Subject: Combustion boat for our tube furnaces

Hello,

We supply analytical and materials laboratories. They need an open combustion boat that carries powder, foil or chips into a horizontal tube furnace and is drawn out again with a hooked rod. We expect to sell 2,000 a year.

The furnace bore is 34 mm. The boat slides along its floor, and at least half of the bore's cross-section must stay open for gas. Overall length may be 90 mm at most, to suit the desiccator trays. It should hold at least 9 mL to the brim. The usual charge is 1 to 5 g, the heaviest 30 g. Because it is weighed before and after each run, it should weigh no more than 15 g empty. It must stay upright on a flat bench while being filled.

Runs last hours at up to 1100 °C, in air, oxygen, nitrogen, argon or forming gas, or in vacuum down to 0.001 mbar. Operators pull the boat from the hot zone to the cool end within seconds. It must add nothing to the sample, and must survive dilute nitric or hydrochloric acid and firing empty at 1000 °C.

The rods are up to 5 mm thick, with a bent tip reaching 8 mm below the rod. Allow for a 5 N tug when a boat sticks. People will also lift a full boat by the same place, held level, so it has to bear that.

This is a middle-priced consumable: buyers accept a fair price for clean results, but they do replace boats. The maker will be a laboratory glass and ceramics workshop with lathes, flame benches, kilns, presses, and diamond drilling and grinding. It buys in tube, rod, plate, castings and machined metal.

Regards,
Purchasing, laboratory furnaces

## Design

**What the furnace and the balance ask for**

The boat has no mechanism. It has to survive heat, keep its mass, hold a charge and give a hook something to catch.

Three loads matter. A 30 g charge in a boat of about 11 g weighs 0.041 × 9.81 = 0.40 N. With a friction coefficient of about 0.5, sliding takes only 0.2 N, so the 5 N tug is the real pulling case. The third is a full boat held level by its pulling end, which bends the joint there. I keep the working stress of flame-worked glass below 7 MPa, because small surface flaws decide its strength.

**A material that can leave the hot zone in seconds**

Base metals scale in hot oxygen and can mark the sample, and platinum costs too much for a middle-priced consumable. Alumina is clean and stands more heat than we need, but it dislikes the quick pull. If its surface runs 100 K cooler than its body, the stress is roughly E × α × ΔT / (1 − ν) = 370,000 × 8e-6 × 100 / 0.78, or about 380 MPa. That cracks it. For fused quartz the same sum is 72,000 × 0.55e-6 × 100 / 0.83, or about 5 MPa.

Clear quartz glass also takes 1100 °C continuously, and withstands the listed gases and acids. Everything is made of it, with no coating, cement or metal.

**Half a tube in a round bore**

A flat-bottomed box stands more firmly on a bench. In a 34 mm bore, though, a box 27 mm wide rests on its two lower edges, with its floor 17 − √(17² − 13.5²) = 6.7 mm above the bottom of the bore. In quartz it would also need pressing, or welded plates with corners where ash lodges.

Half a tube lies low in the bore and centres itself. I take tube of 27 mm outside diameter with a 2 mm wall. It leaves 7 mm of the bore's diameter spare. The trough and its contents cover about 259 of the bore's 908 mm², so 71% stays open.

On the bench a fully round bottom rocks when nudged, and a heavy charge lying to one side would lean it by about 30°. So the straight floor has a flat along its underside. I size it for 30 g of dense metal powder, about 3 mL, whose centre lies 9.2 mm from the axis. A heap slips on slopes above about 40°, so that centre is at most 9.2 × sin 40° = 5.9 mm off the middle. Together with the boat's own 11 g it is 30 × 5.9 / 41 = 4.3 mm off.

A flat ground 0.9 mm deep is 9.7 mm wide and reaches 4.8 mm to each side, so the boat stays upright, up to a slope of about 45°. It leaves 1.1 mm of glass along the middle. Between the flat's edges a charge of 0.3 N bends this by at most 0.3 × 9.7 / 4 = 0.7 N·mm, or about 0.4 MPa over a 10 mm length. In the bore the boat slides on the flat's two edges, with the flat only 0.7 mm above the lowest line. The straight floor is about 47 mm long, and the light pulling end cannot tip it.

The wall is settled by two targets. At 3 mm the boat would weigh about 16 g and hold less than 9 mL, failing both. At 2 mm it weighs about 11 g and holds about 10.6 mL.

**Ends that keep powder in and ride over the tube's edge**

The trough is 66 mm long. Its inside section is about 189 mm², so 62 mm of inside length would give 11.7 mL; the rounded ends take back about 1.1 mL.

The leading end is a 16 mm crown blended into the sides by a 7 mm shoulder. It is blunter than a half sphere, which lengthens the floor, yet it still rises smoothly over the mouth of the furnace tube. The other end is a shallow 20° cone with the same shoulder, because that end is drawn off in the flame. Inside, the shoulders are 5 mm, easy to wipe and rinse.

**Somewhere for the hook**

The simplest idea is a hole in the end wall. An 8 mm hole with 2 mm of glass above it would put the new brim 10 mm down, in a trough only 10.7 mm deep inside. The capacity would be gone.

A loop bent from rod works, but needs hand bending and two welded feet. I choose a flat ring: a slice of heavy-wall tube, 14 mm outside, 8 mm hole, 3 mm thick. A 5 mm hook drops in from above with 3 mm to spare.

The ring's top is level with the rim, 11.8 mm above the flat, so its underside is at 8.8 mm. An 8 mm tip passes through the 3 mm ring and reaches 5 mm below it, leaving 3.8 mm to the bench and 4.5 mm to the bottom of the bore.

At 5 N the ring bends most under the hook: F × R / π = 5 × 5.5 / 3.14 = 8.8 N·mm. A 3 × 3 mm section has a modulus of 4.5 mm³, so the stress is about 2 MPa, somewhat more on the inside of so tight a curve.

**The neck and its weld**

Drawing off leaves a stub on the cone, and I keep it as a neck of 8.5 mm diameter. On the bare cone the ring would touch across only about 5 mm; the neck makes that 7.9 mm. A 1.5 mm radius blends neck into cone, since a sharp corner there is where a knock would start a crack.

A curved seat, 1.4 mm deep, takes the ring's edge. It leaves 1 mm of end wall behind it on the centre line until the ring is fused in, so it should not go deeper.

Before filler, the ring meets the neck over about 16 mm². The tug gives 5 / 16 = 0.3 MPa. Held level and full, the boat's weight acts 32 mm from the seat: 0.40 × 32 = 13 N·mm. Counting only a 5 × 2.2 mm band of the contact, with a modulus of 4 mm³, that is about 3.2 MPa. With the whole charge heaped near the leading end, 56 mm from the seat, the moment is 0.29 × 56 + 0.11 × 30 = 20 N·mm, or about 5 MPa. The ring's two sides then take 0.29 × 63 + 0.11 × 37 = 22 N·mm on a modulus of 9 mm³, or about 2.5 MPa. Both pieces are the same glass, so even heating does not strain the joint.

**Making 2,000 a year without moulds**

At this volume stock tube and hand tools beat a mould.

- **Trough.** The tube is domed at one end on the glass lathe and drawn off to the neck at the other, which asks for a shape of revolution with an even wall. The capsule is annealed, filled with wax and cut open lengthwise with a diamond grinding wheel. One 14 mm core cut makes the seat. The rim is ground flat 0.8 mm below the axis, which also removes a 1.5 mm vent left through the neck. The flat is ground 0.9 mm into the underside, parallel to the rim, while the wax still backs the floor. The upper half is scrap. A thin saw blade could slit one capsule into two boats, with 1.6 mm between the rims for the cut and grinding.
- **Ring.** It is cut from tube and its edges are eased to 0.4 mm. It needs no flame work before the weld.

The bought materials are two sizes of quartz tube and filler rod.

**Putting it together rim down**

1. Remove the wax and wash both pieces.
2. Lay the trough rim down on a flat graphite plate and slide the ring into its seat along the centre line. The plate brings rim and ring level.
3. Tack, weld from both sides, and fill the grooves left by the ring's eased edges.
4. Fire-polish the rim to a 0.6 mm radius, along with the ring and weld, and pass the flame lightly over the ground flat.
5. Anneal the whole boat near 1150 °C, check it for strain, then etch, rinse and pack.

**Check against the brief**

- Slides in a 34 mm bore: met, 27 mm wide.
- Half the bore open: met, 71%.
- Length up to 90 mm: met, 79 mm with the ring.
- At least 9 mL: met, about 10.6 mL.
- At most 15 g: met, about 11 g.
- Upright on the bench: met for charges that slip at 40°. With 30 g lying to one side the common centre is 4.3 mm off the middle, and the flat reaches 4.8 mm. Clinging powder can lie steeper than 45°, so this is to be tried with 30 g, and the flat widened if the boat leans.
- 1100 °C, gases, vacuum, acids and a clean sample: met by the glass, except with alkaline charges, which attack it when molten, and reactive metals such as aluminium or magnesium, which attack it when hot. Whether the laboratories run these is still to be asked of the buyer; they would need a boat of another material. No closed hollow traps gas.
- Quick pull to the cool end: low stress by estimate; to be tested.
- Hook of 5 mm with an 8 mm tip: met.
- 5 N tug and level lift of a full boat: ring and weld are below 7 MPa by estimate. Bending of the end wall around the neck is not worked out, so both are to be tested.
- 2,000 a year: about 8 boats per working day, which suits batch work, though every boat needs a hand weld.
- Middle price: not costed; the cost per boat has to be worked out before release. The scrapped half capsule and the hand weld are the places to look.

The neck remains the part most likely to break if the boat is knocked. Alkalis and skin salts make hot quartz crystallise, so the boat needs gloves or tongs, and a milky or chipped one is replaced.

design.py (build123d, millimetres) builds the pieces and their assembly, and ends with product, the parts list, where each made piece names the folder of its shop programs. Its other words: bodies: what moves as one, the first standing still; joins: how the copies of a body hold; order: each copy with the way it comes from, and how far; carries: the load of its use; yearly: how many are made in a year; spec: the ratings, loads, sizes and flows of such a product.

FILE: design.py
from math import asin, degrees

from build123d import *


# Trough: the lower half of a tube that is closed at both ends
LENGTH = 66
TUBE_D = 27
WALL = 2
RIM_DROP = 0.8  # from the tube's axis down to the rim: lost in cutting and grinding
FLAT_CUT = 0.9  # ground off the underside, so that it stands upright with 30 g lying to one side
NOSE_R = 16  # crown of the leading end
TAIL_SLOPE = 20  # the ring end is drawn off to a shallow cone
TIP_R = 8  # rounds that cone
SHOULDER_R = 7  # blends each end into the sides
NECK_D = 8.5  # the stub that drawing off leaves on the cone; it melts into the ring
NECK_R = 1.5  # blends it into the cone
RIM_R = 0.6  # fire-polished edges
FURNACE_BORE = 34  # it slides in a furnace tube of 40 or larger

# Pull ring: a plain slice of heavy-wall tube, level with the rim
RING_D = 14
HOLE_D = 8  # takes a pull rod's hook of 3 to 5
RING_T = 3
RING_EDGE_R = 0.4
RING_SINK = 1  # how far it lies inside the trough's length
SEAT_DEPTH = 1.4  # its seat in the end of the neck

AXIS_Z = TUBE_D / 2 - FLAT_CUT  # above the flat
FLAT_W = 2 * ((TUBE_D / 2) ** 2 - AXIS_Z ** 2) ** 0.5
BORE_Z = ((FURNACE_BORE / 2) ** 2 - (FLAT_W / 2) ** 2) ** 0.5  # the bore's axis, when the flat's edges rest in it
HEIGHT = AXIS_Z - RIM_DROP
RING_X = LENGTH / 2 + RING_D / 2 - RING_SINK
NECK_END = LENGTH / 2 - RING_SINK + SEAT_DEPTH


def trough_section(room=False):
    """Half the outline of the closed tube, or of its room, beside its axis X, nose toward -X."""
    with BuildSketch() as section:
        with BuildLine():
            nose = JernArc((-LENGTH / 2, 0), (0, 1), NOSE_R, -degrees(asin(TUBE_D / 2 / NOSE_R)))
            tip = JernArc((LENGTH / 2, 0), (0, 1), TIP_R, TAIL_SLOPE)
            cone = PolarLine(tip @ 1, TUBE_D / 2 - (tip @ 1).Y, 90 + TAIL_SLOPE, length_mode=LengthMode.VERTICAL)
            Line(nose @ 1, cone @ 1)
            mirror(about=Plane.XZ)
        make_face()
        fillet(section.vertices().group_by(lambda v: abs(v.Y))[-1], SHOULDER_R)
        if room:
            offset(amount=-WALL)
        else:
            Rectangle(NECK_END, NECK_D, align=(Align.MIN, Align.CENTER))
            fillet(section.vertices().group_by(Axis.X)[-2], NECK_R)
        split(bisect_by=Plane.ZX)
    return section.sketch


def make_trough():
    """Origin in the middle of the tube's axis."""
    outside, room = trough_section(), trough_section(room=True)
    with BuildPart() as trough:
        revolve(outside, -Axis.X, 180)
        revolve(room, -Axis.X, 180, mode=Mode.SUBTRACT)
        split(bisect_by=Plane.XY.offset(-RIM_DROP), keep=Keep.BOTTOM)
        split(bisect_by=Plane.XY.offset(-AXIS_Z), keep=Keep.TOP)  # the flat it stands on
        rim = trough.faces().sort_by(Axis.Z)[-1]
        fillet(rim.edges() - rim.edges().group_by(Axis.X)[-1], RIM_R)
        with Locations((RING_X, 0)):
            Cylinder(RING_D / 2, TUBE_D, mode=Mode.SUBTRACT)  # the ring's seat
    return trough.part


def make_pull_ring():
    """Origin in the middle of its top."""
    with BuildPart() as ring:
        with BuildSketch():
            Circle(RING_D / 2)
            Circle(HOLE_D / 2, mode=Mode.SUBTRACT)
        extrude(amount=-RING_T)
        fillet(ring.edges().filter_by(GeomType.CIRCLE), RING_EDGE_R)
    return ring.part


if __name__ == "__main__":
    assembly = Compound(children=[
        Location((0, 0, AXIS_Z)) * make_trough(),  # Trough-1
        Location((RING_X, 0, HEIGHT)) * make_pull_ring(),  # Pull ring-1
    ])

product = {
    "name": "Quartz combustion boat with pull ring",
    "yearly": 2000,
    "pieces": {
        "Trough": {"folder": "trough", "material": "quartz glass", "finish": "clear"},
        "Pull ring": {"folder": "pull_ring", "material": "quartz glass", "finish": "clear"},
    },
    "bodies": {"boat": ["Trough-1", "Pull ring-1"]},
    # Tacked rim down on a graphite plate, then fused from both sides in the oxy-hydrogen flame; filler rod fills
    # the grooves at the ring's edges flush. After that the boat is fire-polished, annealed and cleaned as one
    "joins": [["Pull ring-1", "Trough-1", "weld"]],
    "order": [
        {"put": ["Trough-1"]},
        {"put": ["Pull ring-1"], "from": [1, 0, 0], "travel": RING_D},
    ],
    "carries": [{"on": ["Trough-1"], "newtons": 0.3}],  # a full charge of 30 g
    "spec": {
        "size": [LENGTH + RING_D - RING_SINK, TUBE_D, HEIGHT],
        "grams": 11,
        "range_c": [20, 1100],
        "mbar": 0.001,
        "vacuum": ["Trough-1", "Pull ring-1"],  # they lie in the furnace's vacuum, with no pressure across a wall
        "wetted": ["Trough-1", "Pull ring-1"],
        "meets": ["air", "O2", "N2", "Ar", "forming gas"],
        "mates": [
            ["Trough-1", f"furnace bore {FURNACE_BORE}", [0, 0, BORE_Z], [1, 0, 0]],
            ["Pull ring-1", "pull rod hook 5", [RING_X, 0, HEIGHT], [0, 0, 1]],
        ],
        "loads": [{"on": "Pull ring-1", "newtons": 5, "way": [1, 0, 0],  # the hook's pull
                   "at": [RING_X + HOLE_D / 2, 0, HEIGHT - RING_T / 2]}],
    },
}
